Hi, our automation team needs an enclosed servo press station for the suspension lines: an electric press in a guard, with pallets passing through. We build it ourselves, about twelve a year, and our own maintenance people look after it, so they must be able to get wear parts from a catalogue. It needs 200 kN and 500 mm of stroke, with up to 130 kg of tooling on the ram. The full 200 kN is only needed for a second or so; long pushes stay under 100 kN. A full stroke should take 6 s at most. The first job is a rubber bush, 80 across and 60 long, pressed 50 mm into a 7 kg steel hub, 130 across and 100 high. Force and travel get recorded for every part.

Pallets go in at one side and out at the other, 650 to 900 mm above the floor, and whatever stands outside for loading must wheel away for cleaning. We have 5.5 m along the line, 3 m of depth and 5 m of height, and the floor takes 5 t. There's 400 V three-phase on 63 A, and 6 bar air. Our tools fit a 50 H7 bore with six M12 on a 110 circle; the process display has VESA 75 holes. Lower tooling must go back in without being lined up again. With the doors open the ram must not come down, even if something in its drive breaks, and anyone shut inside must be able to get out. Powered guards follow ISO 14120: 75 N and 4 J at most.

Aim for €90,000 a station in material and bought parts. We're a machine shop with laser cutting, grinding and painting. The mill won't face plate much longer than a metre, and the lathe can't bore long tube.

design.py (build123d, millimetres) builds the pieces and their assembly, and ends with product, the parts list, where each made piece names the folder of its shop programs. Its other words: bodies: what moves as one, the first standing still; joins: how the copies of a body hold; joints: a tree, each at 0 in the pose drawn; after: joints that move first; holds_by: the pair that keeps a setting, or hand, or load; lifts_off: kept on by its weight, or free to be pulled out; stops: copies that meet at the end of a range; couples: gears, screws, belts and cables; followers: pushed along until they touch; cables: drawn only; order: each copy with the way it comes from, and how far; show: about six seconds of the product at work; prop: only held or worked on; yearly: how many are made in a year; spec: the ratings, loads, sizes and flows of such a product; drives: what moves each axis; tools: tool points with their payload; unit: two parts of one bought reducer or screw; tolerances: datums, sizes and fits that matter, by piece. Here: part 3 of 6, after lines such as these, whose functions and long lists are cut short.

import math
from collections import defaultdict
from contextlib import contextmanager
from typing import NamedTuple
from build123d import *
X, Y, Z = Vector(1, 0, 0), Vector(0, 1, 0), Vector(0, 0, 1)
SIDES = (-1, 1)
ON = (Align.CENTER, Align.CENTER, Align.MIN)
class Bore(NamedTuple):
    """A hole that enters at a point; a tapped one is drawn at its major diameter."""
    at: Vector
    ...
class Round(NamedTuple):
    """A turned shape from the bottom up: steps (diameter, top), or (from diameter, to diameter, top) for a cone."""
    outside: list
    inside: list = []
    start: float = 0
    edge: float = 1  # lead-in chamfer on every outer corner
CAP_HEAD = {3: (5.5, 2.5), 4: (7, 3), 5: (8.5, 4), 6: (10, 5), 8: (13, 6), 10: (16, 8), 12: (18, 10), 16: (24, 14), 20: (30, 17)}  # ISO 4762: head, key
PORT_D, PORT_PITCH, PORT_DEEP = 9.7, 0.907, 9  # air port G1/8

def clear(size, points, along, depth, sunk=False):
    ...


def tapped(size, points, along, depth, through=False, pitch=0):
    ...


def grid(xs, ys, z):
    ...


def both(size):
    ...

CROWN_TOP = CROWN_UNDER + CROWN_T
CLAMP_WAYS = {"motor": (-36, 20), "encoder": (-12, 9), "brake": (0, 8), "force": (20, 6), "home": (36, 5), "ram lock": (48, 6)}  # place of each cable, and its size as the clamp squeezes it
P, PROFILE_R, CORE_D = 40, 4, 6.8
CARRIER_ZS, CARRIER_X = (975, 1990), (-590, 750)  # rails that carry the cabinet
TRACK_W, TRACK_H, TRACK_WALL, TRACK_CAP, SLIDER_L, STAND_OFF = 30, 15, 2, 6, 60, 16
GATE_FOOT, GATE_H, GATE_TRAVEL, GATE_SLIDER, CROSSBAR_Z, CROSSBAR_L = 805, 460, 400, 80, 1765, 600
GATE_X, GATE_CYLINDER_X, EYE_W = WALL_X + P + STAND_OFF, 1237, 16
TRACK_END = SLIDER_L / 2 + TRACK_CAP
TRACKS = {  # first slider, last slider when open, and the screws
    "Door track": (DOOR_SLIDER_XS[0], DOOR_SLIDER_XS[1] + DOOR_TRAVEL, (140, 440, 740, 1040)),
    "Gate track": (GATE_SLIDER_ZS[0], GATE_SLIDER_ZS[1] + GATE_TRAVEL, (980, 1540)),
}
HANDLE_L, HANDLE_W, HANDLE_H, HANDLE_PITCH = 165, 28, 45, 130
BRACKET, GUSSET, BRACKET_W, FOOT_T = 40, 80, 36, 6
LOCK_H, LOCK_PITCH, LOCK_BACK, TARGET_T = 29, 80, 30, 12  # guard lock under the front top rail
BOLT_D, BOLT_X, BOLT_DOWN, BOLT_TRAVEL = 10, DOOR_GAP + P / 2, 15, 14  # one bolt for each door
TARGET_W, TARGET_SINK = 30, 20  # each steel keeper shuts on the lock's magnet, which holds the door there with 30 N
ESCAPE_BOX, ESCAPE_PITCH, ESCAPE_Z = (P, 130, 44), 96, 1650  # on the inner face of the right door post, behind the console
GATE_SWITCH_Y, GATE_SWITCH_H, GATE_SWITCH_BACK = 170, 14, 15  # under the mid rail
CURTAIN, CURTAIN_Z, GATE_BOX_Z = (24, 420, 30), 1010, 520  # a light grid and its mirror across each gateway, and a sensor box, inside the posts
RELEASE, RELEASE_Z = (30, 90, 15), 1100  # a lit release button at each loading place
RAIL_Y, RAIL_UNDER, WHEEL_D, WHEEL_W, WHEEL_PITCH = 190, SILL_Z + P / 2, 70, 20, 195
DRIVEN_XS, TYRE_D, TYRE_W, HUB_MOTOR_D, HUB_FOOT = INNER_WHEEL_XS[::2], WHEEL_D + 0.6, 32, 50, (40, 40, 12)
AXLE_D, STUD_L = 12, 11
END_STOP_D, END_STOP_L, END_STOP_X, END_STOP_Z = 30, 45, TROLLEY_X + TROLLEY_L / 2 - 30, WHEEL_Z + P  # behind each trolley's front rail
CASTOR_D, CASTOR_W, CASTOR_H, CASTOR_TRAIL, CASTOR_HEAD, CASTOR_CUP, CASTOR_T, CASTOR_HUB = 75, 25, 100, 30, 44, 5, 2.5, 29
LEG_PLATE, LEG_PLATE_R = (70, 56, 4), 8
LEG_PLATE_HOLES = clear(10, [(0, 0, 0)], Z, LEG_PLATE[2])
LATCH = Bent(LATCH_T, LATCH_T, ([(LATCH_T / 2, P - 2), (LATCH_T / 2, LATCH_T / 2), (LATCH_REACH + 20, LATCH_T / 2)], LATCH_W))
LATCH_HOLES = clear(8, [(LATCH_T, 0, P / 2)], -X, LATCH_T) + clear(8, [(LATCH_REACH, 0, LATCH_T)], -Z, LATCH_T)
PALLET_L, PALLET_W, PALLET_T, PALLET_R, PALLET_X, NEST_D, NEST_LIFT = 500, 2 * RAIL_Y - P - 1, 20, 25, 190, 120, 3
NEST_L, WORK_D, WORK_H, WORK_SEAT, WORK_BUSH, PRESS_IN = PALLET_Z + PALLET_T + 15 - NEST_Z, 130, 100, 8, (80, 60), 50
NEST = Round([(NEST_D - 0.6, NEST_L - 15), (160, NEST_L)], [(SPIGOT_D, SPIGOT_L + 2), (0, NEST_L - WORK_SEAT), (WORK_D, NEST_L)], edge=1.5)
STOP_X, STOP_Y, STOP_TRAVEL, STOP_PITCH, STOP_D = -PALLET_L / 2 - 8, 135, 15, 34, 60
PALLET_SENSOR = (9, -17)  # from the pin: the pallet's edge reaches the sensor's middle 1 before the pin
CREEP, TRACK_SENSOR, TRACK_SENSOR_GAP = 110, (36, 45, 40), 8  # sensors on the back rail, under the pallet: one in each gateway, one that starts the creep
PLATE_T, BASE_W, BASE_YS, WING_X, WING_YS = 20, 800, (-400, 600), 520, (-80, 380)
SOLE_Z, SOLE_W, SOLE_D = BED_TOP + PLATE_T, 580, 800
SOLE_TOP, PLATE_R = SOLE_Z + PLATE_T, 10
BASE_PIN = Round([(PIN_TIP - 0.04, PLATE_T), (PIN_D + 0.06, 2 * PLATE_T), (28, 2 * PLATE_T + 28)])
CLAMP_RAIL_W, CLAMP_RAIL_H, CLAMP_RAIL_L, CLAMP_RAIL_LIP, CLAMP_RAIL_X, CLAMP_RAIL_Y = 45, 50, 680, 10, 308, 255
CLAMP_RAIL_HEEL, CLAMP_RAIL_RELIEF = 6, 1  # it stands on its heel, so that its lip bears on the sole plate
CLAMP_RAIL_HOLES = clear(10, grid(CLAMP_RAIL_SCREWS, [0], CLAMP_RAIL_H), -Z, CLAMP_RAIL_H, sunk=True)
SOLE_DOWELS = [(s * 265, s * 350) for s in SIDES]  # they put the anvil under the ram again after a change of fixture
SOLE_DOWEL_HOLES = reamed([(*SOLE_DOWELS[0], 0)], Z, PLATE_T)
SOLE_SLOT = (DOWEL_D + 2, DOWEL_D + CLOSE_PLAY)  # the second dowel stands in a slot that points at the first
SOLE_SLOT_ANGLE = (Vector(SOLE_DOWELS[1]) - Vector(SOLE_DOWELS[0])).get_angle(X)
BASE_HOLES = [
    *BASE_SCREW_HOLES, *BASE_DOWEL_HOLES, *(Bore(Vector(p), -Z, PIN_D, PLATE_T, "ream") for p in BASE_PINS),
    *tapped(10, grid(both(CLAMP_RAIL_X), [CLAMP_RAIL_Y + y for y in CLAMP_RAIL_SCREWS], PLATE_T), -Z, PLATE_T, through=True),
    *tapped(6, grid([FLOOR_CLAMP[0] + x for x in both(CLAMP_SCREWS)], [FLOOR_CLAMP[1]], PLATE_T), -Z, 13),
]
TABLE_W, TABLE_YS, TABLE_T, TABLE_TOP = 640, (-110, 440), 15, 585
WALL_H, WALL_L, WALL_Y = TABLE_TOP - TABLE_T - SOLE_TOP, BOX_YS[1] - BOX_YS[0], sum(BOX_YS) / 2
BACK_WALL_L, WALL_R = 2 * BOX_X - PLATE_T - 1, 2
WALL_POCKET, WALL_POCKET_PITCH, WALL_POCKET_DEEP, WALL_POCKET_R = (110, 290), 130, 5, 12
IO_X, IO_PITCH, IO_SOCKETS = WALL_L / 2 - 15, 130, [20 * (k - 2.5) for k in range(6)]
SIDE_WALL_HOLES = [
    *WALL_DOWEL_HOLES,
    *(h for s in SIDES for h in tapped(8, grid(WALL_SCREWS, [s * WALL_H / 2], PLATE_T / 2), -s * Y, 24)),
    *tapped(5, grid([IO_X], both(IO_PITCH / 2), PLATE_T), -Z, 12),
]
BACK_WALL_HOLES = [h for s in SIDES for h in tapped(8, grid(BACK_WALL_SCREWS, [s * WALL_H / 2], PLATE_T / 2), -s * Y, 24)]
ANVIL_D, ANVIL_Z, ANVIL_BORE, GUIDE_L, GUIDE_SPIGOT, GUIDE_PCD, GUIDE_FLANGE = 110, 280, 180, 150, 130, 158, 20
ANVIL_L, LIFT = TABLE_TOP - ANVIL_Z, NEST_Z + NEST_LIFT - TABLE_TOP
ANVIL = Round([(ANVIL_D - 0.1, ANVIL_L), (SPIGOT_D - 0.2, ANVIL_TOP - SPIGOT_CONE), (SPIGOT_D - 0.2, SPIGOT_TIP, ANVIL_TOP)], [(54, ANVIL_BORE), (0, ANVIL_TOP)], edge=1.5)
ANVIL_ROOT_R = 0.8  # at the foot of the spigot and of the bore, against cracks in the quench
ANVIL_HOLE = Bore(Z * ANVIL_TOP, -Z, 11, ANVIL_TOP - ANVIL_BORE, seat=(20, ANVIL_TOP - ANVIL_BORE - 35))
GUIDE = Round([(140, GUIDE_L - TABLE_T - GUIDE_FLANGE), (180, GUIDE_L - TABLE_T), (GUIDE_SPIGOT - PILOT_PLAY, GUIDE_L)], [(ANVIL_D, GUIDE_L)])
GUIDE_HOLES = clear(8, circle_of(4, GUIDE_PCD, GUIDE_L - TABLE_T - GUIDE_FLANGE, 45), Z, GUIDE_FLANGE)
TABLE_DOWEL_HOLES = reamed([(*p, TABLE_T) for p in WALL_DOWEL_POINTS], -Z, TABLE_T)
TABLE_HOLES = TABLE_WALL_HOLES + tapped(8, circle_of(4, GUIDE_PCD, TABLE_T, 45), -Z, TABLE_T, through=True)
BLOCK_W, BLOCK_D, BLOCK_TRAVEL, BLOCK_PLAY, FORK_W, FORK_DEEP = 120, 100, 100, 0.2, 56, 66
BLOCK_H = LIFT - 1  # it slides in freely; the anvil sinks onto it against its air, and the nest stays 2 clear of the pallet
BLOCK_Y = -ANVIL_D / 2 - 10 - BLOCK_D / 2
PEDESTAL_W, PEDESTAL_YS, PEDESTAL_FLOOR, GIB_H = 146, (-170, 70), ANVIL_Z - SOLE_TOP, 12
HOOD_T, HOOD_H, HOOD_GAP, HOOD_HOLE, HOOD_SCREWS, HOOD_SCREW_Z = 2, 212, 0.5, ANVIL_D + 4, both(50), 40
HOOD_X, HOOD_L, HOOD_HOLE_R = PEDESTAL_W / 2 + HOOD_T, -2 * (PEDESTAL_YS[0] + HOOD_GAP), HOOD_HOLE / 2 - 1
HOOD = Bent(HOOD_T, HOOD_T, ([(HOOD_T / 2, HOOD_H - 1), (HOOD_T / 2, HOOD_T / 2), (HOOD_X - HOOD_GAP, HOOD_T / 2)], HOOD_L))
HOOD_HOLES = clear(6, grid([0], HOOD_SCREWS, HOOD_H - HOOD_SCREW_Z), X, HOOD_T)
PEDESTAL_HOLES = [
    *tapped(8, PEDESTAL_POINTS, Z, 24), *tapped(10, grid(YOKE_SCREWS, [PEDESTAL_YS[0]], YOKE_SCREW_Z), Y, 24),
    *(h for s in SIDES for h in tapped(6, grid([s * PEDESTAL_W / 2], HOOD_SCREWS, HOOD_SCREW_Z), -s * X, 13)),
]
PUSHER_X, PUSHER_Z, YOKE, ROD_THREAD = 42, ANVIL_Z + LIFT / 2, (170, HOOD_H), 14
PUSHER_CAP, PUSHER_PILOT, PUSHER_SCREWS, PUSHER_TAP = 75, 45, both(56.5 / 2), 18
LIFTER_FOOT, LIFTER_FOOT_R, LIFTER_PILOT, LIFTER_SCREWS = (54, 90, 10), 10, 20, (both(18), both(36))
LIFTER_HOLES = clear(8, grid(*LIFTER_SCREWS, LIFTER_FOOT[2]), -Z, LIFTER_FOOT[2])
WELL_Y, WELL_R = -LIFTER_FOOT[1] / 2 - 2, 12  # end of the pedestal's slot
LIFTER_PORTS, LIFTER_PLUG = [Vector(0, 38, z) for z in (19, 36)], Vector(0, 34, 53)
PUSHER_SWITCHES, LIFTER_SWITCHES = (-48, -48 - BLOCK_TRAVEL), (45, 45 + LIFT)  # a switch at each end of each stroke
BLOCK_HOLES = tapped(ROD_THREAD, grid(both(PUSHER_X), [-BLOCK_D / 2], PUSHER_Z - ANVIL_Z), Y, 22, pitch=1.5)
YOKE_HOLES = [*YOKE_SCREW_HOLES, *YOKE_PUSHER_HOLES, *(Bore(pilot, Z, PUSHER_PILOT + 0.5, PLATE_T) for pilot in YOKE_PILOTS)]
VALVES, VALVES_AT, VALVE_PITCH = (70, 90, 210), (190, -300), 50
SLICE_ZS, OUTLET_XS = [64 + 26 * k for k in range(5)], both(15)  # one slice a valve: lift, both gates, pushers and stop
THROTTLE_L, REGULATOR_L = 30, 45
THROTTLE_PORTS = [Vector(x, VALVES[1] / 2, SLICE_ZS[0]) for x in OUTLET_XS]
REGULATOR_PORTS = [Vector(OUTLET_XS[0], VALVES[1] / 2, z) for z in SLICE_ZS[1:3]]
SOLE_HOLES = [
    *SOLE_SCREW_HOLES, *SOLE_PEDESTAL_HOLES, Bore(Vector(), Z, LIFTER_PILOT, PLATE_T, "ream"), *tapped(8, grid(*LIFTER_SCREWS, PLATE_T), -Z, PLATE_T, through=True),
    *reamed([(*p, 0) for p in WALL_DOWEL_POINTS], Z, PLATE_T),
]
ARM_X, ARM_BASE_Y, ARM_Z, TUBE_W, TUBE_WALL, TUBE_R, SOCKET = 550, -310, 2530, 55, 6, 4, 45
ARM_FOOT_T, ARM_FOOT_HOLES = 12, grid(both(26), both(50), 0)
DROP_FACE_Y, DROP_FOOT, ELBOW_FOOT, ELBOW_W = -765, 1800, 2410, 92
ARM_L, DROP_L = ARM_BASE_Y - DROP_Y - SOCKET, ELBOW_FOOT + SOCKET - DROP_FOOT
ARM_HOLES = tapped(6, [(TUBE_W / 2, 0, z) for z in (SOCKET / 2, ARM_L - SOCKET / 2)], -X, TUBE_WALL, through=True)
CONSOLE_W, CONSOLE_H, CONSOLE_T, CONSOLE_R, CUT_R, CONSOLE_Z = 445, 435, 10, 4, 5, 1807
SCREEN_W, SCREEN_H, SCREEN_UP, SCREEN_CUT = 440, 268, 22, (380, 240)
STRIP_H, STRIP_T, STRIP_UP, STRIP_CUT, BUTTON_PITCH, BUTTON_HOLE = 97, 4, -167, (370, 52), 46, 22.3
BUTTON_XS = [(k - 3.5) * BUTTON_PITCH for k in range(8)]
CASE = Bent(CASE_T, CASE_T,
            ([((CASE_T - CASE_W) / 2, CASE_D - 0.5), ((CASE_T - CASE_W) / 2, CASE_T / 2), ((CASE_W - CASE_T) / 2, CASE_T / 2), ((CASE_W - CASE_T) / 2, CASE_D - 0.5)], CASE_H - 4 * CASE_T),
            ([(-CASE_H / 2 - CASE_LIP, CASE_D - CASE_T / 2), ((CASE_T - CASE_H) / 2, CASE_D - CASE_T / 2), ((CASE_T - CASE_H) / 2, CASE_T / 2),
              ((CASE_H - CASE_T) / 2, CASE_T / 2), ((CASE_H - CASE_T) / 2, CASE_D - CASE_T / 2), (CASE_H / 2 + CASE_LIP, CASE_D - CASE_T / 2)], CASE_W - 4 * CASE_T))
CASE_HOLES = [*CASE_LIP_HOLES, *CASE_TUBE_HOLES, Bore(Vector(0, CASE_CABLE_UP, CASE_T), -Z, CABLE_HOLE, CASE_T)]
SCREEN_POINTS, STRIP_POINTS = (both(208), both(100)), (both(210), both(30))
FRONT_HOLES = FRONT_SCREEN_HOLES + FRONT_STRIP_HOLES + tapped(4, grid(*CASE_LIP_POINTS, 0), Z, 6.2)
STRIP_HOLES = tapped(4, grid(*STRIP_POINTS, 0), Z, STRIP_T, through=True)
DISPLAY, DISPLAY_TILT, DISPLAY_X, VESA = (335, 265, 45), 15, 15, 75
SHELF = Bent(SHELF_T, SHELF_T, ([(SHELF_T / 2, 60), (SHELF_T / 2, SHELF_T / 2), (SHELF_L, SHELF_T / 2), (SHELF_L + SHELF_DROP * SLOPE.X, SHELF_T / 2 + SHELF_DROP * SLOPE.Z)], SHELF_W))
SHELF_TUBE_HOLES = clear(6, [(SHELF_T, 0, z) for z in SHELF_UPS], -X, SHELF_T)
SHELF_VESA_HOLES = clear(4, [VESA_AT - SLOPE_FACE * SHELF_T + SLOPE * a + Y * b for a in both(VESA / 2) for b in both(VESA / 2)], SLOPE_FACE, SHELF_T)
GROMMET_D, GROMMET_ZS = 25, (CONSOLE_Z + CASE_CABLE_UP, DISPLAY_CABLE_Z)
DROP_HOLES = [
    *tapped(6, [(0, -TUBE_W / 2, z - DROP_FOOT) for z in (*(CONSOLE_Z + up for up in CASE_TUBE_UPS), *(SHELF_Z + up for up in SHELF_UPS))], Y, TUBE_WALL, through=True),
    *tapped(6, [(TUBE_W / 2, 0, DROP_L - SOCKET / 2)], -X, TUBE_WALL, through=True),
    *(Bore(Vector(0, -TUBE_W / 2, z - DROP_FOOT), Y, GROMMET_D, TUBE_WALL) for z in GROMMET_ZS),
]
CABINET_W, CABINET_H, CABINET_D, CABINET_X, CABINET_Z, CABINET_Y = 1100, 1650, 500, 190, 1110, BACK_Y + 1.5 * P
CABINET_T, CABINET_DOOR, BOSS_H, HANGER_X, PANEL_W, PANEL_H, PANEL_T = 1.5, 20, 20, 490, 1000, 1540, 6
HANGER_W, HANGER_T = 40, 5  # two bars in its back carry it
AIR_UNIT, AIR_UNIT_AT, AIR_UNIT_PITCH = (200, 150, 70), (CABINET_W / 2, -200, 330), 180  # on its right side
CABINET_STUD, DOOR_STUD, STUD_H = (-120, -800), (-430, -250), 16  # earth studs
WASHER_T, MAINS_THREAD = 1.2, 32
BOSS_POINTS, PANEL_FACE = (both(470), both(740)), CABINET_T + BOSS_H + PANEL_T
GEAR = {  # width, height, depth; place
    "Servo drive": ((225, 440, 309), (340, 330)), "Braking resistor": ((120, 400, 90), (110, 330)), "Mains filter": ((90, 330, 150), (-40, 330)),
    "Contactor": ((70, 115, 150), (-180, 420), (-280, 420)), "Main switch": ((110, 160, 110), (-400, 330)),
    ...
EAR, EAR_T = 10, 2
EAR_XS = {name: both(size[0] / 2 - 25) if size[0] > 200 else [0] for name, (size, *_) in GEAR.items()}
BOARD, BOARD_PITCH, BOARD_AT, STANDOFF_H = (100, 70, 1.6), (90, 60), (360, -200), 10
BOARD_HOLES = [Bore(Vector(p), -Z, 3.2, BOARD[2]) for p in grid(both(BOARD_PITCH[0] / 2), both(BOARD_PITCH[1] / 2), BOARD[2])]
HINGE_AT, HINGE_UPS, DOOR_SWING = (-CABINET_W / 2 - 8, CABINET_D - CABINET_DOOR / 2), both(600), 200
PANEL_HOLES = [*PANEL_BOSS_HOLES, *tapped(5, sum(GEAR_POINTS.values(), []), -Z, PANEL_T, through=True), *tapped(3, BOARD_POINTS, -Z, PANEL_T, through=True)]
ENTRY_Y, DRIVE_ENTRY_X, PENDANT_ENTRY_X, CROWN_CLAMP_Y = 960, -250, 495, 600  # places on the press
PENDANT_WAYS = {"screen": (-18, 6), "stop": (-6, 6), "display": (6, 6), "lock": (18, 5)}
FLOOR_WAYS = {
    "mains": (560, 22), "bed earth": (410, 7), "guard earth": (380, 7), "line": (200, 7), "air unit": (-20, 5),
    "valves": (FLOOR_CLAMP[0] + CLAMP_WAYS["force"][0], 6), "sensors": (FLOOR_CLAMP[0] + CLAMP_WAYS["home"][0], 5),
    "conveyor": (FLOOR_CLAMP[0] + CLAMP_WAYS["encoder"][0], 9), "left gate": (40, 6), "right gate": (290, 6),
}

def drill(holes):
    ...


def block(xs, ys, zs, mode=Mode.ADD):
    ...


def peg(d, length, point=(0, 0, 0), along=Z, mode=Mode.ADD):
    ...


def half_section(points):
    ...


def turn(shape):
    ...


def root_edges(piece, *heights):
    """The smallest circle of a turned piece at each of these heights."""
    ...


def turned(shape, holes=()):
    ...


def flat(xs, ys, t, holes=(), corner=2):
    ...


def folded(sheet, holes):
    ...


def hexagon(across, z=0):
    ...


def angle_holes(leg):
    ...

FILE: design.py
def angle_bracket(leg):
    with BuildPart() as bracket:
        with BuildSketch(Plane.XZ):
            Polygon((0, 0), (leg, 0), (leg, FOOT_T), (FOOT_T, leg), (0, leg), align=None)
        extrude(amount=BRACKET_W / 2, both=True)
        block((FOOT_T, leg), both(BRACKET_W / 2 - 4), (FOOT_T, leg), Mode.SUBTRACT)
        drill(angle_holes(leg))
    return bracket.part


def make_bracket():
    return angle_bracket(BRACKET)


def make_gusset():
    return angle_bracket(GUSSET)


def track_holes(name):
    return clear(8, grid(TRACKS[name][2], [0], TRACK_WALL), -Z, TRACK_WALL)


def track(name):
    first, last, _ = TRACKS[name]
    inner = (first - SLIDER_L / 2, last + SLIDER_L / 2)
    with BuildPart() as channel:
        block((first - TRACK_END, last + TRACK_END), both(TRACK_W / 2), (0, TRACK_H))
        block(inner, both(TRACK_W / 2 - TRACK_WALL), (TRACK_WALL, TRACK_H - TRACK_WALL), Mode.SUBTRACT)
        block(inner, both(7.7), (TRACK_WALL, TRACK_H), Mode.SUBTRACT)
        drill(track_holes(name))
    return channel.part


def make_door_track():
    return track("Door track")


def make_gate_track():
    return track("Gate track")


def make_slider():
    with BuildPart() as slider:
        block(both(SLIDER_L / 2), both(TRACK_W / 2 - TRACK_WALL - 0.1), (6.8, TRACK_H - TRACK_WALL - 0.1))
        block(both(SLIDER_L / 2 - 5), both(7.5), (6.8, STAND_OFF))
        Hole(4)
    return slider.part


HANDLE_HOLES = [Bore(Vector(x, 0, HANDLE_H), -Z, 9, HANDLE_H, seat=(15, HANDLE_H - FOOT_T)) for x in both(HANDLE_PITCH / 2)]
LOCK_HOLES = clear(8, grid(both(LOCK_PITCH / 2), [0], LOCK_H), -Z, LOCK_H)
TARGET_HOLES = [Bore(Vector(0, y, TARGET_T), -Z, 9, TARGET_T, seat=(15, TARGET_T - FOOT_T)) for y in (25, 50)]
ESCAPE_HOLES = clear(8, grid([0], both(ESCAPE_PITCH / 2), ESCAPE_BOX[2]), -Z, ESCAPE_BOX[2])
GATE_SWITCH_HOLES = clear(8, grid(both(22), [0], GATE_SWITCH_H), -Z, GATE_SWITCH_H)
GATE_TARGET_HOLES = clear(8, [(0, 0, 5)], -Z, 5)
CURTAIN_HOLES = clear(5, grid([0], both(CURTAIN[1] / 2 - 10), CURTAIN[2]), -Z, CURTAIN[2])
RELEASE_HOLES = clear(5, grid([0], both(RELEASE[1] / 2 - 10), RELEASE[2]), -Z, RELEASE[2])


def make_handle():
    with BuildPart() as handle:
        with BuildSketch(Plane.XZ) as bow:
            Rectangle(HANDLE_L, HANDLE_H, align=(Align.CENTER, Align.MIN))
            Rectangle(HANDLE_PITCH - 26, HANDLE_H - 14, align=(Align.CENTER, Align.MIN), mode=Mode.SUBTRACT)
            fillet(bow.vertices().filter_by(lambda v: v.Y > 1), 12)
        extrude(amount=HANDLE_W / 2, both=True)
        drill(HANDLE_HOLES)
    return handle.part


def make_door_lock():
    """Its face toward the doors is +y."""
    with BuildPart() as lock:
        block(both(LOCK_PITCH / 2 + 10), (-LOCK_BACK, P / 2), (0, LOCK_H))
        fillet(lock.edges().filter_by(Axis.Z), 2)
        block(both(BOLT_X - TARGET_W / 2 - 0.1), (P / 2, P / 2 + STAND_OFF - 1), (0, LOCK_H))  # latching magnet
        block(both(BOLT_X + 7.1), (-16, BOLT_TRAVEL - 10), (BOLT_DOWN - 6.1, BOLT_DOWN + 6.1), Mode.SUBTRACT)
        drill(LOCK_HOLES + [Bore(Vector(x, P / 2, BOLT_DOWN), -Y, BOLT_D + 0.1, P / 2) for x in both(BOLT_X)])
    return lock.part


def make_lock_bolt():
    with BuildPart() as bolt:
        block(both(BOLT_X + 7), (-16, -10), (BOLT_DOWN - 6, BOLT_DOWN + 6))
        for x in both(BOLT_X):
            peg(BOLT_D, P / 2 + 10, (x, -10, BOLT_DOWN), Y)
        chamfer(bolt.edges().group_by(Axis.Y)[-1], 1.5)
    return bolt.part


def make_lock_target():
    return flat(both(TARGET_W / 2), (-BOLT_DOWN, 62), TARGET_T, [*TARGET_HOLES, Bore(Z * TARGET_T, -Z, BOLT_D + 3, TARGET_T, sink=TARGET_SINK)])


def make_escape_box():
    w, h, d = ESCAPE_BOX
    return flat(both(w / 2), both(h / 2), d, ESCAPE_HOLES, 4)


def make_escape_button():
    with BuildPart() as button:
        turn(Round([(29.5, 8), (18, 16), (36, 32)], edge=0))
        fillet(button.edges().sort_by(Axis.Z)[-1], 8)
    return button.part


def make_gate_switch():
    return flat(both(35), (-GATE_SWITCH_BACK, P / 2), GATE_SWITCH_H, GATE_SWITCH_HOLES)


def make_gate_target():
    return flat(both(20), both(15), 5, GATE_TARGET_HOLES)


def make_light_grid():
    """Its window looks along +x, past the hoses that are tied to the post."""
    w, h, d = CURTAIN
    with BuildPart() as bar:
        Box(w, h, d, align=ON)
        block((w / 2 - 1, w / 2), both(h / 2 - 5), (d - 12, d - 2), Mode.SUBTRACT)
        drill(CURTAIN_HOLES)
    return bar.part


def make_release_button():
    w, h, d = RELEASE
    with BuildPart() as button:
        add(flat(both(w / 2), both(h / 2), d, RELEASE_HOLES, 4))
        peg(22, 2, (0, 0, d))
    return button.part


GATE_BARREL = (-490, -20)  # below the top eye
GATE_PORT = Vector(0, 23, GATE_BARREL[0] + 24)
OPEN_SWITCH = Vector(0, 21, GATE_BARREL[0] + 38 + GATE_TRAVEL)  # it sees the piston when the gate is up
VALVE_PORTS = [Vector(24, 0, z) for z in (12, 30)]  # of the lifting air and of the pilot hose, on the gate's valve


def make_gate_barrel():
    foot, head = GATE_BARREL
    with BuildPart() as barrel:
        turn(Round([(22, foot + 15), (30, head)], [(10.1, foot + 30), (25, foot + 45 + GATE_TRAVEL), (0, head)], foot, 0.5))
        block(both(EYE_W / 2), both(10), (head, 0))
        peg(22, EYE_W, (-EYE_W / 2, 0, 0), X)
        peg(8.2, EYE_W, (-EYE_W / 2, 0, 0), X, Mode.SUBTRACT)
        peg(10, 10, (0, 13, head - 12), Y)  # silencer
        block(both(4), (14, OPEN_SWITCH.Y), (OPEN_SWITCH.Z - 10, OPEN_SWITCH.Z + 10))
        peg(18, 10, GATE_PORT, -Y)
        drill(tapped(PORT_D, [GATE_PORT], -Y, PORT_DEEP))
    return barrel.part


def make_gate_valve():
    """A banjo on the cylinder's port: it lets air out only under pilot pressure, and then through a throttle."""
    with BuildPart() as valve:
        turn(Round([(PORT_D, 0), (20, 40), (12, 52)], start=2 - PORT_DEEP, edge=0.5))
        for port in VALVE_PORTS:
            peg(14, port.X, port, -X)
        drill(tapped(PORT_D, VALVE_PORTS[:1], -X, PORT_DEEP))
    return valve.part


def air_fitting(d, length, reach):
    """In line between a port and its hose; the body swivels, and carries the setting screw and its lock nut on its side."""
    with BuildPart() as fitting:
        turn(Round([(PORT_D, 0), (d, length)], start=2 - PORT_DEEP, edge=0.5))
        peg(d - 6, reach, (0, 0, length / 2), X)
    return fitting.part


def make_throttle():
    return air_fitting(14, THROTTLE_L, 13)


def make_gate_regulator():
    return air_fitting(18, REGULATOR_L, 15)


def make_gate_rod():
    eye, piston = GATE_FOOT + P / 2 - CROSSBAR_Z, GATE_BARREL[0] + 30
    with BuildPart() as rod:
        turn(Round([(16, eye + 32), (10, piston), (24.9, piston + 15)], start=eye + 7, edge=0.5))
        peg(22, EYE_W, (-EYE_W / 2, 0, eye), X)
        peg(8.2, EYE_W, (-EYE_W / 2, 0, eye), X, Mode.SUBTRACT)
    return rod.part


# ---------------------------------------------------------------- conveyor

def make_wheel_stud():
    return turned(Round([(8, 0), (20, 2), (AXLE_D, 2 + WHEEL_W)], start=-STUD_L, edge=0.5))


def make_conveyor_wheel():
    return turned(Round([(WHEEL_D, 2 + WHEEL_W)], [(AXLE_D + 0.1, 2 + WHEEL_W)], start=2.2))


def make_drive_hub():
    """Its foot holds the sockets of its cables."""
    w, h, t = HUB_FOOT
    with BuildPart() as hub:
        turn(Round([(8, 0), (20, t + 1), (HUB_MOTOR_D, t + 1 + TYRE_W)], start=-STUD_L, edge=0.5))
        block(both(w / 2), both(h / 2), (0, t))
    return hub.part


def make_drive_wheel():
    start = HUB_FOOT[2] + 1
    return turned(Round([(TYRE_D, start + TYRE_W)], [(HUB_MOTOR_D + 0.1, start + TYRE_W)], start))


def make_end_stop():
    return turned(Round([(8, 0), (END_STOP_D, END_STOP_L)], start=-STUD_L))


def make_leg_plate():
    return flat(both(LEG_PLATE[0] / 2), both(LEG_PLATE[1] / 2), LEG_PLATE[2], LEG_PLATE_HOLES, LEG_PLATE_R)


def make_docking_latch():
    return folded(LATCH, LATCH_HOLES)


def make_castor_head():
    under = -CASTOR_CUP - CASTOR_T - 0.4
    return turned(Round([(17, under), (12, -CASTOR_CUP), (CASTOR_HEAD, 0), (10, 25)], start=under - 2, edge=0.5))


def make_castor_fork():
    top, axle = -CASTOR_CUP - 0.2, CASTOR_D / 2 - CASTOR_H
    with BuildPart() as fork:
        with BuildSketch(Plane.XY.offset(top)):
            Circle(CASTOR_HEAD / 2)
            Rectangle(CASTOR_HEAD * 0.7, CASTOR_HUB + 2 * CASTOR_T)
            Circle(6.1, mode=Mode.SUBTRACT)
        extrude(amount=-CASTOR_T)
        for s in SIDES:
            with BuildSketch(Plane.XZ.offset(s * (CASTOR_HUB + CASTOR_T) / 2)):
                Polygon((-CASTOR_HEAD * 0.35, top), (CASTOR_TRAIL - 9, axle - 9), (CASTOR_TRAIL + 10, axle - 9), (CASTOR_TRAIL + 10, axle + 6), (CASTOR_HEAD * 0.35, top), align=None)
            extrude(amount=CASTOR_T / 2, both=True)
        peg(8, CASTOR_HUB + 12, (CASTOR_TRAIL, -CASTOR_HUB / 2 - 6, axle), Y)
    return fork.part


def make_castor_wheel():
    with BuildPart() as wheel:
        with Locations(Location((CASTOR_TRAIL, 0, CASTOR_D / 2 - CASTOR_H), (90, 0, 0))):
            Cylinder(CASTOR_D / 2, CASTOR_W)
            fillet(wheel.edges().filter_by(GeomType.CIRCLE), 5)
            Cylinder(9, CASTOR_HUB - 0.4)
            Cylinder(4.1, CASTOR_HUB, mode=Mode.SUBTRACT)
    return wheel.part


def make_pallet():
    with BuildPart() as pallet:
        with BuildSketch():
            RectangleRounded(PALLET_L, PALLET_W, PALLET_R)
            Circle(NEST_D / 2, mode=Mode.SUBTRACT)
        extrude(amount=PALLET_T)
    return pallet.part


def make_nest():
    return turned(NEST)


def make_work_hub():
    return turned(Round([(WORK_D - 0.2, WORK_H)], [(WORK_BUSH[1], WORK_H - WORK_BUSH[1]), (WORK_BUSH[0], WORK_H)]))


def make_work_bush():
    return turned(Round([(WORK_BUSH[0] + 2, WORK_BUSH[1])], [(30, WORK_BUSH[1])], edge=2))

TRACK_SENSOR_TOP = WHEEL_D / 2 - TRACK_SENSOR_GAP
TRACK_SENSOR_HOLES = clear(5, grid(both(11), [0], TRACK_SENSOR[2]), -Z, TRACK_SENSOR[2])


def make_pallet_sensor():
    """Around the wheels' slot; it looks along +y."""
    w, h, d = TRACK_SENSOR
    return flat(both(w / 2), (TRACK_SENSOR_TOP - h, TRACK_SENSOR_TOP), d, TRACK_SENSOR_HOLES)


STOP_FACE = RAIL_Y - P / 2 - STOP_Y
STOP_HOLES = clear(8, grid(both(STOP_PITCH / 2), [STOP_FACE - STOP_D], 0), Y, STOP_D)


def make_stop_body():
    """Around its pin, at the height of the wheels' slot."""
    with BuildPart() as body:
        block(both(26), (STOP_FACE - STOP_D, STOP_FACE), (-40, 25))
        peg(16.1, 20, (0, 0, 5), mode=Mode.SUBTRACT)
        peg(20, 10 + STOP_TRAVEL, (0, 0, -5 - STOP_TRAVEL), mode=Mode.SUBTRACT)
        peg(12, 6, (*PALLET_SENSOR, 25))
        drill(STOP_HOLES)
    return body.part


def make_stop_pin():
    return turned(Round([(19.9, 5 - STOP_TRAVEL), (16, WHEEL_D / 2 - 3)], start=-5 - STOP_TRAVEL, edge=0.5))


# ---------------------------------------------------------------- lower fixture

def make_base_plate():
    with BuildPart() as plate:
        with BuildSketch() as outline:
            for width, (front, back) in ((BASE_W, BASE_YS), (2 * WING_X, WING_YS)):
                with Locations((0, (front + back) / 2)):
                    Rectangle(width, back - front)
            fillet(outline.vertices(), PLATE_R)
        extrude(amount=PLATE_T)
        drill(BASE_HOLES)
    return plate.part


def make_base_pin():
    return turned(BASE_PIN)


def make_sole_plate():
    with BuildPart() as plate:
        with BuildSketch():
            RectangleRounded(SOLE_W, SOLE_D, PLATE_R)
            with Locations(SOLE_DOWELS[1]):
                SlotOverall(*SOLE_SLOT, rotation=SOLE_SLOT_ANGLE, mode=Mode.SUBTRACT)
        extrude(amount=PLATE_T)
        drill(SOLE_HOLES + SOLE_DOWEL_HOLES)
    return plate.part


CLAMP_RAIL_EDGE = CLAMP_RAIL_X - SOLE_W / 2 + CLAMP_RAIL_LIP  # from its screws to the tip of its lip
CLAMP_RAIL_STEP = CLAMP_RAIL_EDGE - CLAMP_RAIL_LIP - 0.3


def make_clamp_rail():
    with BuildPart() as bar:
        block(both(CLAMP_RAIL_L / 2), (CLAMP_RAIL_EDGE - CLAMP_RAIL_W, CLAMP_RAIL_EDGE), (0, CLAMP_RAIL_H))
        block(both(CLAMP_RAIL_L / 2), (CLAMP_RAIL_STEP, CLAMP_RAIL_EDGE), (0, PLATE_T), Mode.SUBTRACT)
        block(both(CLAMP_RAIL_L / 2), (CLAMP_RAIL_EDGE - CLAMP_RAIL_W + CLAMP_RAIL_HEEL, CLAMP_RAIL_EDGE), (0, CLAMP_RAIL_RELIEF), Mode.SUBTRACT)
        drill(CLAMP_RAIL_HOLES)
    return bar.part


def make_side_wall():
    with BuildPart() as wall:
        Box(WALL_L, WALL_H, PLATE_T, align=ON)
        with BuildSketch(Plane.XY.offset(PLATE_T)):
            with GridLocations(WALL_POCKET_PITCH, 0, 3, 1):
                RectangleRounded(*WALL_POCKET, WALL_POCKET_R)
        extrude(amount=-WALL_POCKET_DEEP, mode=Mode.SUBTRACT)
        drill(SIDE_WALL_HOLES)
    return wall.part


def make_back_wall():
    return flat(both(BACK_WALL_L / 2), both(WALL_H / 2), PLATE_T, BACK_WALL_HOLES, WALL_R)


def make_table():
    with BuildPart() as table:
        with BuildSketch():
            with Locations((0, sum(TABLE_YS) / 2)):
                RectangleRounded(TABLE_W, TABLE_YS[1] - TABLE_YS[0], PLATE_R)
            Circle(GUIDE_SPIGOT / 2, mode=Mode.SUBTRACT)
        extrude(amount=TABLE_T)
        drill(TABLE_HOLES + TABLE_DOWEL_HOLES)
    return table.part


def make_anvil():
    with BuildPart() as anvil:
        turn(ANVIL)
        fillet(root_edges(anvil, ANVIL_BORE, ANVIL_L), ANVIL_ROOT_R)
        drill([ANVIL_HOLE])
    return anvil.part


def make_anvil_guide():
    return turned(GUIDE, GUIDE_HOLES)


def make_pedestal():
    top = PEDESTAL_FLOOR + GIB_H
    with BuildPart() as pedestal:
        block(both(PEDESTAL_W / 2), PEDESTAL_YS, (0, top))
        block(both(BLOCK_W / 2), PEDESTAL_YS, (PEDESTAL_FLOOR, top), Mode.SUBTRACT)
        with BuildSketch():  # room for the lift cylinder, its screws and its hoses
            with Locations((0, PEDESTAL_YS[1])):
                RectangleRounded(FORK_W, 2 * (PEDESTAL_YS[1] - WELL_Y), WELL_R)
        extrude(amount=top, mode=Mode.SUBTRACT)
        drill(PEDESTAL_HOLES)
    return pedestal.part


def make_backing_block():
    with BuildPart() as fork:
        Box(BLOCK_W - BLOCK_PLAY, BLOCK_D, BLOCK_H, align=ON)
        block(both(FORK_W / 2), (BLOCK_D / 2 - FORK_DEEP, BLOCK_D / 2), (0, LIFT), Mode.SUBTRACT)
        drill(BLOCK_HOLES)
    return fork.part


def make_yoke():
    return flat(both(YOKE[0] / 2), (0, YOKE[1]), PLATE_T, YOKE_HOLES, PLATE_R)


def make_hood():
    """Upside down, from the outer face of its side."""
    with BuildPart() as hood:
        add(folded(HOOD, HOOD_HOLES))
        with BuildSketch():  # half of the way for the anvil
            with Locations((HOOD_X, 0)):
                RectangleRounded(HOOD_HOLE, HOOD_HOLE, HOOD_HOLE_R)
        extrude(amount=HOOD_T, mode=Mode.SUBTRACT)
    return hood.part


PUSHER_REACH = BLOCK_Y - BLOCK_D / 2 - PEDESTAL_YS[0] + PLATE_T  # from the barrel's shoulder to the rod's


def make_pusher_barrel():
    with BuildPart() as barrel:
        turn(Round([(50, 80, -185), (80, -155), (70, 0), (PUSHER_PILOT, PLATE_T - 2)], [(0, -50 - BLOCK_TRAVEL), (63, -30), (16.1, PLATE_T - 2)], -200))
        with BuildSketch():  # front cap
            RectangleRounded(PUSHER_CAP, PUSHER_CAP, 9)
            Circle(33, mode=Mode.SUBTRACT)
        extrude(amount=-35)
        drill(tapped(8, grid(PUSHER_SCREWS, PUSHER_SCREWS, 0), -Z, PUSHER_TAP))
        for z in (-18, -170):  # flow controls
            peg(16, 30, (0, 36, z), Y)
        for z in PUSHER_SWITCHES:
            block(both(5), (34, 43), (z - 12, z + 12))
    return barrel.part


def make_pusher_rod():
    """It turns freely in its barrel, and is screwed into the block by its spanner flats."""
    with BuildPart() as rod:
        turn(Round([(62.9, -30 - BLOCK_TRAVEL), (16, PUSHER_REACH), (ROD_THREAD, PUSHER_REACH + 18)], start=-50 - BLOCK_TRAVEL))
        for s in SIDES:
            block(sorted((s * 6.5, s * 8)), both(8), (PUSHER_REACH - 9, PUSHER_REACH - 2), Mode.SUBTRACT)
    return rod.part


def make_lift_barrel():
    with BuildPart() as barrel:
        turn(Round([(LIFTER_PILOT - 0.05, 0), (52, 30), (48, 230)], [(0, 35), (40, 55 + LIFT), (16.1, 230)], -6))
        with BuildSketch():
            RectangleRounded(*LIFTER_FOOT[:2], LIFTER_FOOT_R)
        extrude(amount=LIFTER_FOOT[2])
        for port in LIFTER_PORTS:
            peg(12, 16, port, -Y)
        for z in LIFTER_SWITCHES:  # their leads run in the barrel's slot to one plug
            block((22, 26), both(3), (z - 10, z + 10))
        peg(8, 12, LIFTER_PLUG, -Y)
        drill(LIFTER_HOLES)
    return barrel.part


def make_lift_rod():
    top = PEDESTAL_FLOOR + ANVIL_BORE
    return turned(Round([(39.9, 55), (16, top)], [(0, top - 20), (10, top)], 35, 0.5))


def make_valve_terminal():
    w, d, h = VALVES
    with BuildPart() as terminal:
        block(both(w / 2), both(d / 2), (0, 50))
        block(both(w / 2 - 4), both(d / 2 - 4), (50, h))
        for z in SLICE_ZS:
            block(both(w / 2), both(d / 2), (z - 12, z + 12))
        drill(tapped(8, grid([0], both(VALVE_PITCH / 2), 0), Z, 24) + tapped(PORT_D, THROTTLE_PORTS + REGULATOR_PORTS, -Y, PORT_DEEP))
    return terminal.part


IO_HOLES = clear(5, grid([0], both(IO_PITCH / 2), 25), -Z, 25)


def make_sensor_box():
    with BuildPart() as box:
        Box(28, IO_PITCH + 20, 25, align=ON)
        with Locations(*grid([0], IO_SOCKETS, 25)):
            Cylinder(5, 10, align=ON)
        drill(IO_HOLES)
    return box.part


# ---------------------------------------------------------------- pendant

def tube(length, holes):
    with BuildPart() as piece:
        with BuildSketch():
            RectangleRounded(TUBE_W, TUBE_W, TUBE_R)
            Rectangle(TUBE_W - 2 * TUBE_WALL, TUBE_W - 2 * TUBE_WALL, mode=Mode.SUBTRACT)
        extrude(amount=length)
        drill(holes)
    return piece.part


def make_arm_tube():
    return tube(ARM_L, ARM_HOLES)


def make_drop_tube():
    return tube(DROP_L, DROP_HOLES)


SOCKET_HALF, SOCKET_WALL = TUBE_W / 2 + 0.1, 10
ARM_BASE_HOLES = clear(8, [(x, y, ARM_FOOT_T) for x, y, _ in ARM_FOOT_HOLES], -Z, ARM_FOOT_T)
ARM_SOCKET_HOLES = clear(6, [(TUBE_W / 2 + SOCKET_WALL, -SOCKET / 2, ARM_Z - CROWN_TOP)], -X, SOCKET_WALL)
ELBOW_HOLES = [Bore(Vector(ELBOW_W / 2, y, z), -X, 6.6, (ELBOW_W - TUBE_W) / 2, seat=(11, (ELBOW_W - TUBE_W) / 2 - SOCKET_WALL))
               for y, z in ((1.5 * SOCKET, ARM_Z - ELBOW_FOOT), (0, SOCKET / 2))]


def make_arm_base():
    rise, half = ARM_Z - CROWN_TOP, TUBE_W / 2 + SOCKET_WALL
    with BuildPart() as base:
        block(both(40), both(65), (0, ARM_FOOT_T))
        fillet(base.edges().filter_by(Axis.Z), 10)
        peg(72, rise - half)
        block(both(half), (-SOCKET, 38), (rise - half, rise + half))
        fillet(base.edges().filter_by(Axis.X).group_by(Axis.Z)[-1].sort_by(Axis.Y)[-1], 25)
        block((-TUBE_W / 2 - 0.2, TUBE_W / 2), (-SOCKET, 0), (rise - SOCKET_HALF, rise + SOCKET_HALF), Mode.SUBTRACT)
        peg(34, 40, (0, 0, rise - 4), Y, Mode.SUBTRACT)  # cable way
        drill(ARM_BASE_HOLES + ARM_SOCKET_HOLES)
    return base.part


ELBOW_TOP = ARM_Z - ELBOW_FOOT + ELBOW_W / 2
ELBOW_SPLIT, ELBOW_NOSE, ELBOW_ROUND = ARM_Z - ELBOW_FOOT - 30, 52, 48


def elbow_body():
    """From its lower mouth, around the drop tube's axis."""
    rise, half = ARM_Z - ELBOW_FOOT, ELBOW_W / 2
    with BuildPart() as body:
        with BuildSketch(Plane.YZ) as side:
            Polygon((-38, 0), (38, 0), (half, rise - half), (2 * SOCKET, rise - 38), (2 * SOCKET, rise + 38), (half, ELBOW_TOP), (-ELBOW_NOSE, ELBOW_TOP), (-ELBOW_NOSE, ELBOW_SPLIT), align=None)
            fillet(side.vertices().group_by(Axis.Y)[-1].sort_by(Axis.X)[0], ELBOW_ROUND)
        extrude(amount=half, both=True)
        block((-TUBE_W / 2 - 0.2, TUBE_W / 2), both(SOCKET_HALF), (0, SOCKET), Mode.SUBTRACT)
        block((-TUBE_W / 2 - 0.2, TUBE_W / 2), (SOCKET, 2 * SOCKET), (rise - SOCKET_HALF, rise + SOCKET_HALF), Mode.SUBTRACT)
        block(both(22), (-22, SOCKET), (SOCKET, rise + 22), Mode.SUBTRACT)  # cable way
        drill(ELBOW_HOLES)
    return body.part


def make_elbow():
    with BuildPart() as elbow:
        add(elbow_body())
        block(both(ELBOW_W), (-ELBOW_W, -10), (ELBOW_SPLIT, ELBOW_TOP), Mode.SUBTRACT)
    return elbow.part


def make_elbow_lid():
    with BuildPart() as lid:
        add(elbow_body())
        block(both(ELBOW_W), (-ELBOW_W, -10), (ELBOW_SPLIT, ELBOW_TOP), Mode.INTERSECT)
        with BuildSketch(Plane.YZ):  # grooves across its round
            with Locations((ELBOW_ROUND - ELBOW_NOSE, ELBOW_TOP - ELBOW_ROUND)):
                with PolarLocations(ELBOW_ROUND, 5, 110, 75):
                    Circle(2.5)
        extrude(amount=ELBOW_W / 2, both=True, mode=Mode.SUBTRACT)
    return lid.part


def make_grommet():
    return turned(Round([(GROMMET_D, GROMMET_D + 2, -TUBE_WALL), (GROMMET_D + 0.5, 0), (30, 1.5)], [(21, 1.5)], -TUBE_WALL - 2, 0))


def make_console_case():
    return folded(CASE, CASE_HOLES)


def make_console_front():
    with BuildPart() as plate:
        with BuildSketch():
            RectangleRounded(CONSOLE_W, CONSOLE_H, CONSOLE_R)
            for up, cut in ((SCREEN_UP, SCREEN_CUT), (STRIP_UP, STRIP_CUT)):
                with Locations((0, up)):
                    RectangleRounded(*cut, CUT_R, mode=Mode.SUBTRACT)
        extrude(amount=CONSOLE_T)
        drill(FRONT_HOLES)
    return plate.part


def make_button_strip():
    with BuildPart() as strip:
        with BuildSketch():
            RectangleRounded(CONSOLE_W, STRIP_H, CONSOLE_R)
            with Locations(*[(x, 0) for x in BUTTON_XS]):
                Circle(BUTTON_HOLE / 2, mode=Mode.SUBTRACT)
        extrude(amount=STRIP_T)
        drill(STRIP_HOLES)
    return strip.part


SCREEN_GLASS, DISPLAY_GLASS, LIGHT_BAR, GLASS_GAP = (396, 216), (250, 180), (12, 150), 1.5


def make_touch_panel():
    with BuildPart() as panel:
        Box(SCREEN_W, SCREEN_H, 10, align=ON)
        fillet(panel.edges().filter_by(Axis.Z), 5)
        block(both(SCREEN_CUT[0] / 2 - 3), both(SCREEN_CUT[1] / 2 - 3), (-45, 0))
        block(both(SCREEN_GLASS[0] / 2), both(SCREEN_GLASS[1] / 2), (7, 10), Mode.SUBTRACT)
        drill(tapped(4, grid(*SCREEN_POINTS, 0), Z, 7.5))
    return panel.part


def make_touch_glass():
    with BuildPart() as glass:
        block(*(both(size / 2 - GLASS_GAP) for size in SCREEN_GLASS), (7, 9.5))
    return glass.part


def make_display():
    w, h, d = DISPLAY
    with BuildPart() as display:
        Box(w, h, d, align=ON)
        chamfer(display.faces().sort_by(Axis.Z)[0].edges(), 18)
        block(both(DISPLAY_GLASS[0] / 2), (8 - DISPLAY_GLASS[1] / 2, 8 + DISPLAY_GLASS[1] / 2), (d - 3, d), Mode.SUBTRACT)
        for s in SIDES:
            block(sorted((s * w / 2, s * (w / 2 - LIGHT_BAR[0]))), both(LIGHT_BAR[1] / 2), (d - 15, d), Mode.SUBTRACT)
        for x in both(60):  # socket hoods
            block((x - 42, x + 42), (-h / 2 - 16, -h / 2), (18, 34))
        peg(44, 16, (w / 2 - 8, -35, 8), X)  # knob
        drill(tapped(4, grid([x - DISPLAY_X for x in both(VESA / 2)], both(VESA / 2), 0), Z, 10))
    return display.part


def make_display_glass():
    with BuildPart() as glass:
        with Locations((0, 8, DISPLAY[2] - 3)):
            Box(*(size - 2 * GLASS_GAP for size in DISPLAY_GLASS), 2.5, align=ON)
    return glass.part


def make_light_bar():
    with BuildPart() as bar:
        block(both(LIGHT_BAR[0] / 2), both(LIGHT_BAR[1] / 2), (DISPLAY[2] - 15, DISPLAY[2]))
    return bar.part


def make_display_shelf():
    return folded(SHELF, SHELF_TUBE_HOLES + SHELF_VESA_HOLES)


def make_push_button():
    return turned(Round([(22, 0), (29.5, 9), (23, 11)], start=-18))


def make_selector():
    with BuildPart() as selector:
        turn(Round([(22, 0), (29.5, 11)], start=-18))
        with Locations(Location((0, 0, 11), (0, 0, -45))):
            Box(6, 26, 14, align=ON)
    return selector.part


def make_blank_plug():
    return turned(Round([(22, 0), (29.5, 3)], start=-18))


def make_stop_button():
    with BuildPart() as button:
        turn(Round([(22, 0), (29.5, 11), (18, 20), (40, 39)], start=-18, edge=0))
        fillet(button.edges().sort_by(Axis.Z)[-1], 9)
    return button.part


def make_stop_legend():
    return turned(Round([(44, 1)], [(BUTTON_HOLE, 1)], edge=0))


def make_ring_nut():
    return turned(Round([(28, 0)], [(22, 0)], -8, 0.5))


def make_contact_block():
    with BuildPart() as contacts:
        turn(Round([(28, 0)], [(22, 0)], -16, 0))
        block(both(15), both(19), (-44, -16))
    return contacts.part


# ---------------------------------------------------------------- cabinet

def across(x):
    """A place on the press, as seen from the cabinet's door."""
    return CABINET_X - x


HANGERS = grid(both(HANGER_X), [z - CABINET_Z for z in CARRIER_ZS], HANGER_T)
AIR_UNIT_HOLES = clear(6, grid([0], both(AIR_UNIT_PITCH / 2), 4), -Z, 4)
AIR_UNIT_STUDS = [Vector(AIR_UNIT_AT) + Y * up for up in both(AIR_UNIT_PITCH / 2)]
DOOR_STUD_AT = Vector(*DOOR_STUD, CABINET_D - CABINET_T - STUD_H)
MAINS_AT = Vector(across(FLOOR_WAYS["mains"][0]), -CABINET_H / 2, ENTRY_Y - CABINET_Y)
SWITCH_AT = GEAR["Main switch"][1]
CABINET_BOSSES = [*grid(*BOSS_POINTS, CABINET_T + BOSS_H), (*CABINET_STUD, CABINET_T + BOSS_H)]
ROOF_WAYS = [(entry + x, d) for entry, ways in ((DRIVE_ENTRY_X, CLAMP_WAYS), (PENDANT_ENTRY_X, PENDANT_WAYS)) for x, d in ways.values()]


def make_cabinet():
    w, h, out = CABINET_W / 2, CABINET_H / 2, ENTRY_Y - CABINET_Y
    with BuildPart() as cabinet:
        block(both(w), both(h), (0, CABINET_D - CABINET_DOOR))
        block(both(w - CABINET_T), both(h - CABINET_T), (CABINET_T, CABINET_D), Mode.SUBTRACT)
        for x in both(HANGER_X):
            block((x - HANGER_W / 2, x + HANGER_W / 2), (-h, CARRIER_ZS[1] - CABINET_Z + 18), (0, HANGER_T))
        for x, y, _ in CABINET_BOSSES:
            peg(20, BOSS_H, (x, y, CABINET_T))
        for point in AIR_UNIT_STUDS:
            peg(16, STUD_H, point, -X)
        for up in HINGE_UPS:  # lift-off hinges
            block((HINGE_AT[0] - 4, HINGE_AT[0] + 4), (up - 30, up), (HINGE_AT[1] - 30, HINGE_AT[1]))
            block((HINGE_AT[0], -w), (up - 30, up), (HINGE_AT[1] - 30, HINGE_AT[1] - 14))
            peg(12, 30, (HINGE_AT[0], up, HINGE_AT[1]), -Y)
            peg(6, 20, (HINGE_AT[0], up, HINGE_AT[1]), Y)
        peg(MAINS_THREAD + 12, 14, MAINS_AT, Y)
        for s, ways in ((1, ROOF_WAYS), (-1, list(FLOOR_WAYS.values())[1:])):  # glands of the thinner cables, drawn as one with the box
            for x, d in ways:
                peg(d + 6, 12, (across(x), s * h, out), s * Y)
                peg(d + 0.5, 20, (across(x), s * (h - 5), out), s * Y, Mode.SUBTRACT)
        drill(clear(8, HANGERS, -Z, HANGER_T) + tapped(8, CABINET_BOSSES, -Z, 16) + tapped(6, AIR_UNIT_STUDS, -X, 11) + tapped(MAINS_THREAD, [MAINS_AT], Y, 14))
    return cabinet.part


FAN_AT, FAN_W = (0, -560), 240


def make_cabinet_door():
    w, h, face = CABINET_W / 2, CABINET_H / 2, CABINET_D - CABINET_T
    with BuildPart() as door:
        block(both(w), both(h), (CABINET_D - CABINET_DOOR, CABINET_D))
        block(both(w - CABINET_T), both(h - CABINET_T), (0, face), Mode.SUBTRACT)
        block((w - 70, w - 40), both(75), (CABINET_D, CABINET_D + 18))  # swing handle, whose cam and rods keep the door shut
        peg(18, STUD_H, DOOR_STUD_AT)
        drill([*tapped(8, [DOOR_STUD_AT], Z, 14.5), Bore(Vector(*SWITCH_AT, CABINET_D), -Z, BUTTON_HOLE, CABINET_T)])
        for up in HINGE_UPS:
            block((HINGE_AT[0], -w), (up, up + 30), (HINGE_AT[1] - 4, HINGE_AT[1] + 4))
            peg(12, 30, (HINGE_AT[0], up, HINGE_AT[1]), Y)
            peg(6.1, 22, (HINGE_AT[0], up, HINGE_AT[1]), Y, Mode.SUBTRACT)
        for y in (FAN_AT[1], -FAN_AT[1]):  # air in below, out above
            with Locations((FAN_AT[0], y, face)):
                with GridLocations(0, 26, 1, 8):
                    Box(FAN_W - 40, 10, CABINET_T, align=ON, mode=Mode.SUBTRACT)
    return door.part


def make_cabinet_fan():
    with BuildPart() as fan:
        with Locations((*FAN_AT, CABINET_D - CABINET_T - 40)):
            Box(FAN_W, FAN_W, 80)
            Cylinder(FAN_W / 2 - 12, 80, mode=Mode.SUBTRACT)
            Cylinder(40, 50)
            with PolarLocations(0, 2, angular_range=180):
                Box(FAN_W - 10, 12, 6)
    return fan.part


def make_switch_handle():
    """From the door's outer face; the slot in its hub takes the blade of the main switch's shaft."""
    with BuildPart() as handle:
        Box(65, 65, 6, align=ON)
        block(both(8), both(32), (6, 34))
        peg(22, CABINET_T, along=-Z)
        peg(32, 25, (0, 0, -CABINET_T), -Z)
        block(both(3), both(20), (-CABINET_T - 25, -CABINET_T - 15), Mode.SUBTRACT)
    return handle.part


def make_switch_shaft():
    end = CABINET_D - CABINET_T - 17 - PANEL_FACE
    with BuildPart() as shaft:
        block(both(4), both(4), (GEAR["Main switch"][0][2], end - 14))
        block(both(2), both(9), (end - 14, end))
    return shaft.part


def make_air_unit():
    """Lockable shut-off, filter regulator, dump valve and pressure switch in a row along x."""
    w, h, d = AIR_UNIT
    with BuildPart() as unit:
        block(both(w / 2), both(30), (0, d))
        block(both(12), both(AIR_UNIT_PITCH / 2 + 10), (0, 4))
        for x, dia, way, length in ((-75, 36, Y, 50), (-25, 40, Y, h / 2), (-25, 44, -Y, h / 2), (25, 24, -Y, 60), (75, 30, -Y, 50)):
            peg(dia, length, (x, 0, d / 2), way)
        drill(AIR_UNIT_HOLES)
    return unit.part


RING_TERMINAL_BARE_HOLE = 8.4  # hole in the palm
RING_TERMINAL_BARE_B = 13  # palm width
RING_TERMINAL_BARE_T = 2.0  # palm thickness
RING_TERMINAL_BARE_L = 30  # length overall
RING_TERMINAL_BARE_TUBE = 7.5  # tube diameter
RING_TERMINAL_BARE_INNER = 5.5  # tube bore
RING_TERMINAL_BARE_BARREL = 11  # tube length for the crimp


def make_ring_terminal_bare_lug():
    end = RING_TERMINAL_BARE_L - RING_TERMINAL_BARE_B / 2
    with BuildPart() as lug:
        with BuildSketch():
            Circle(RING_TERMINAL_BARE_B / 2)
            with Locations((RING_TERMINAL_BARE_B / 4, 0)):
                Rectangle(RING_TERMINAL_BARE_B / 2 + 0.2, RING_TERMINAL_BARE_B)
            Circle(RING_TERMINAL_BARE_HOLE / 2, mode=Mode.SUBTRACT)
        extrude(amount=RING_TERMINAL_BARE_T)
        with BuildSketch(Plane.YZ.offset(RING_TERMINAL_BARE_B / 2)):  # the flat palm opens into the tube
            with Locations((0, RING_TERMINAL_BARE_T / 2)):
                RectangleRounded(RING_TERMINAL_BARE_B, RING_TERMINAL_BARE_T, 0.2 * RING_TERMINAL_BARE_T)
        with BuildSketch(Plane.YZ.offset(end - RING_TERMINAL_BARE_BARREL)):
            with Locations((0, RING_TERMINAL_BARE_TUBE / 2)):
                RectangleRounded(RING_TERMINAL_BARE_TUBE, RING_TERMINAL_BARE_TUBE, RING_TERMINAL_BARE_TUBE / 2 - 0.02)  # as good as round
        loft()
        with BuildSketch(Plane.YZ.offset(end - RING_TERMINAL_BARE_BARREL)):
            with Locations((0, RING_TERMINAL_BARE_TUBE / 2)):
                Circle(RING_TERMINAL_BARE_TUBE / 2)
        extrude(amount=RING_TERMINAL_BARE_BARREL)
        with BuildSketch(Plane.YZ.offset(end)):
            with Locations((0, RING_TERMINAL_BARE_TUBE / 2)):
                Circle(RING_TERMINAL_BARE_INNER / 2)
        extrude(amount=-RING_TERMINAL_BARE_BARREL, mode=Mode.SUBTRACT)
        with Locations((end - RING_TERMINAL_BARE_BARREL + 1.3, 0, RING_TERMINAL_BARE_TUBE)):
            Cylinder(0.8, RING_TERMINAL_BARE_TUBE, mode=Mode.SUBTRACT)  # to see that the wire is home
    return lug.part


LUG_END, LUG_TUBE = RING_TERMINAL_BARE_L - RING_TERMINAL_BARE_B / 2, RING_TERMINAL_BARE_TUBE
EARTH_STACK = RING_TERMINAL_BARE_T + 2 * WASHER_T
EARTH_HOLES = [Bore(Z * EARTH_STACK, -Z, RING_TERMINAL_BARE_HOLE, EARTH_STACK)]


def make_toothed_washer():
    return turned(Round([(13, WASHER_T)], [(8.4, WASHER_T)], edge=0))


def make_mains_gland():
    with BuildPart() as gland:
        turn(Round([(MAINS_THREAD, 0), (35, 33)], start=-11, edge=0))
        extrude(hexagon(36), 8)
        Hole(FLOOR_WAYS["mains"][1] / 2)
    return gland.part


def make_mounting_plate():
    return flat(both(PANEL_W / 2), both(PANEL_H / 2), PANEL_T, PANEL_HOLES, PLATE_R)


def ear_holes(name):
    return clear(5, grid(EAR_XS[name], both(GEAR[name][0][1] / 2 + EAR), EAR_T), -Z, EAR_T)


def device(name):
    """Switchgear on its screw ears, with a terminal step at the top and at the bottom."""
    w, h, d = GEAR[name][0]
    with BuildPart() as unit:
        block(both(w / 2), both(h / 2), (0, 0.7 * d))
        block(both(w / 2), both(h / 2 - 15), (0, d))
        for x in EAR_XS[name]:
            block((x - 12, x + 12), both(h / 2 + 2 * EAR), (0, EAR_T))
        drill(ear_holes(name))
    return unit.part


def make_servo_drive():
    return device("Servo drive")


def make_braking_resistor():
    return device("Braking resistor")


def make_mains_filter():
    return device("Mains filter")


def make_contactor():
    return device("Contactor")


def make_main_switch():
    return device("Main switch")


def make_process_monitor():
    return device("Process monitor")


def make_safety_plc():
    return device("Safety PLC")


def make_network_switch():
    return device("Network switch")


def make_power_supply():
    return device("Power supply")


def make_terminal_rail():
    return device("Terminal rail")


def make_supply_breaker():
    return device("Supply breaker")


def make_brake_relay():
    return device("Brake relay")


def make_amplifier_board():
    return flat(both(BOARD[0] / 2), both(BOARD[1] / 2), BOARD[2], BOARD_HOLES)


def make_standoff():
    with BuildPart() as standoff:
        extrude(hexagon(5.5), STANDOFF_H)
        peg(3, 6, along=-Z)
        drill(tapped(3, [(0, 0, STANDOFF_H)], -Z, 7))
    return standoff.part


# ---------------------------------------------------------------- screws

def make_cap_screw(size, length):
    head, key = CAP_HEAD[size]
    with BuildPart() as screw:
        peg(size, length, along=-Z)
        peg(head, size)
        extrude(hexagon(key, size), -size / 2, mode=Mode.SUBTRACT)
    return screw.part


def make_button_screw(length):
    with BuildPart() as screw:
        revolve(half_section([(0, -length), (4, -length), (4, 0), (7, 0), (7, 1), (3.6, 4.4), (0, 4.4)]), Axis.Z)
        extrude(hexagon(5, 4.4), -2.6, mode=Mode.SUBTRACT)
    return screw.part


def make_sunk_screw(length):
    with BuildPart() as screw:
        revolve(half_section([(0, -length), (4, -length), (4, -4.96), (8.96, 0), (0, 0)]), Axis.Z)
        extrude(hexagon(5), -3, mode=Mode.SUBTRACT)
    return screw.part


def make_set_screw(length):
    with BuildPart() as screw:
        peg(10, length, along=-Z)
        extrude(hexagon(5), -5, mode=Mode.SUBTRACT)
    return screw.part

# ---------------------------------------------------------------- placing, in the order of assembly

PLACES, BODIES, JOINS, ORDER = defaultdict(list), defaultdict(list), [], []
BENCHES, MOVING, SLOTTED, WHEELS = [ORDER], ["frame"], [], {}
HERE = Location()


def at(x=0, y=0, z=0, angle=0):
    return Location((x, y, z), angle)


def moved(place, point):
    return (place * Pos(Vector(point))).position


def heading(place, way):
    return moved(place, way) - place.position


def numbers(vector):
    return [round(v, 4) + 0 for v in Vector(vector)]


def new(name, place, body=None):
    PLACES[name].append(place)
    label = f"{name}-{len(PLACES[name])}"
    BODIES[body or MOVING[-1]].append(label)
    return label
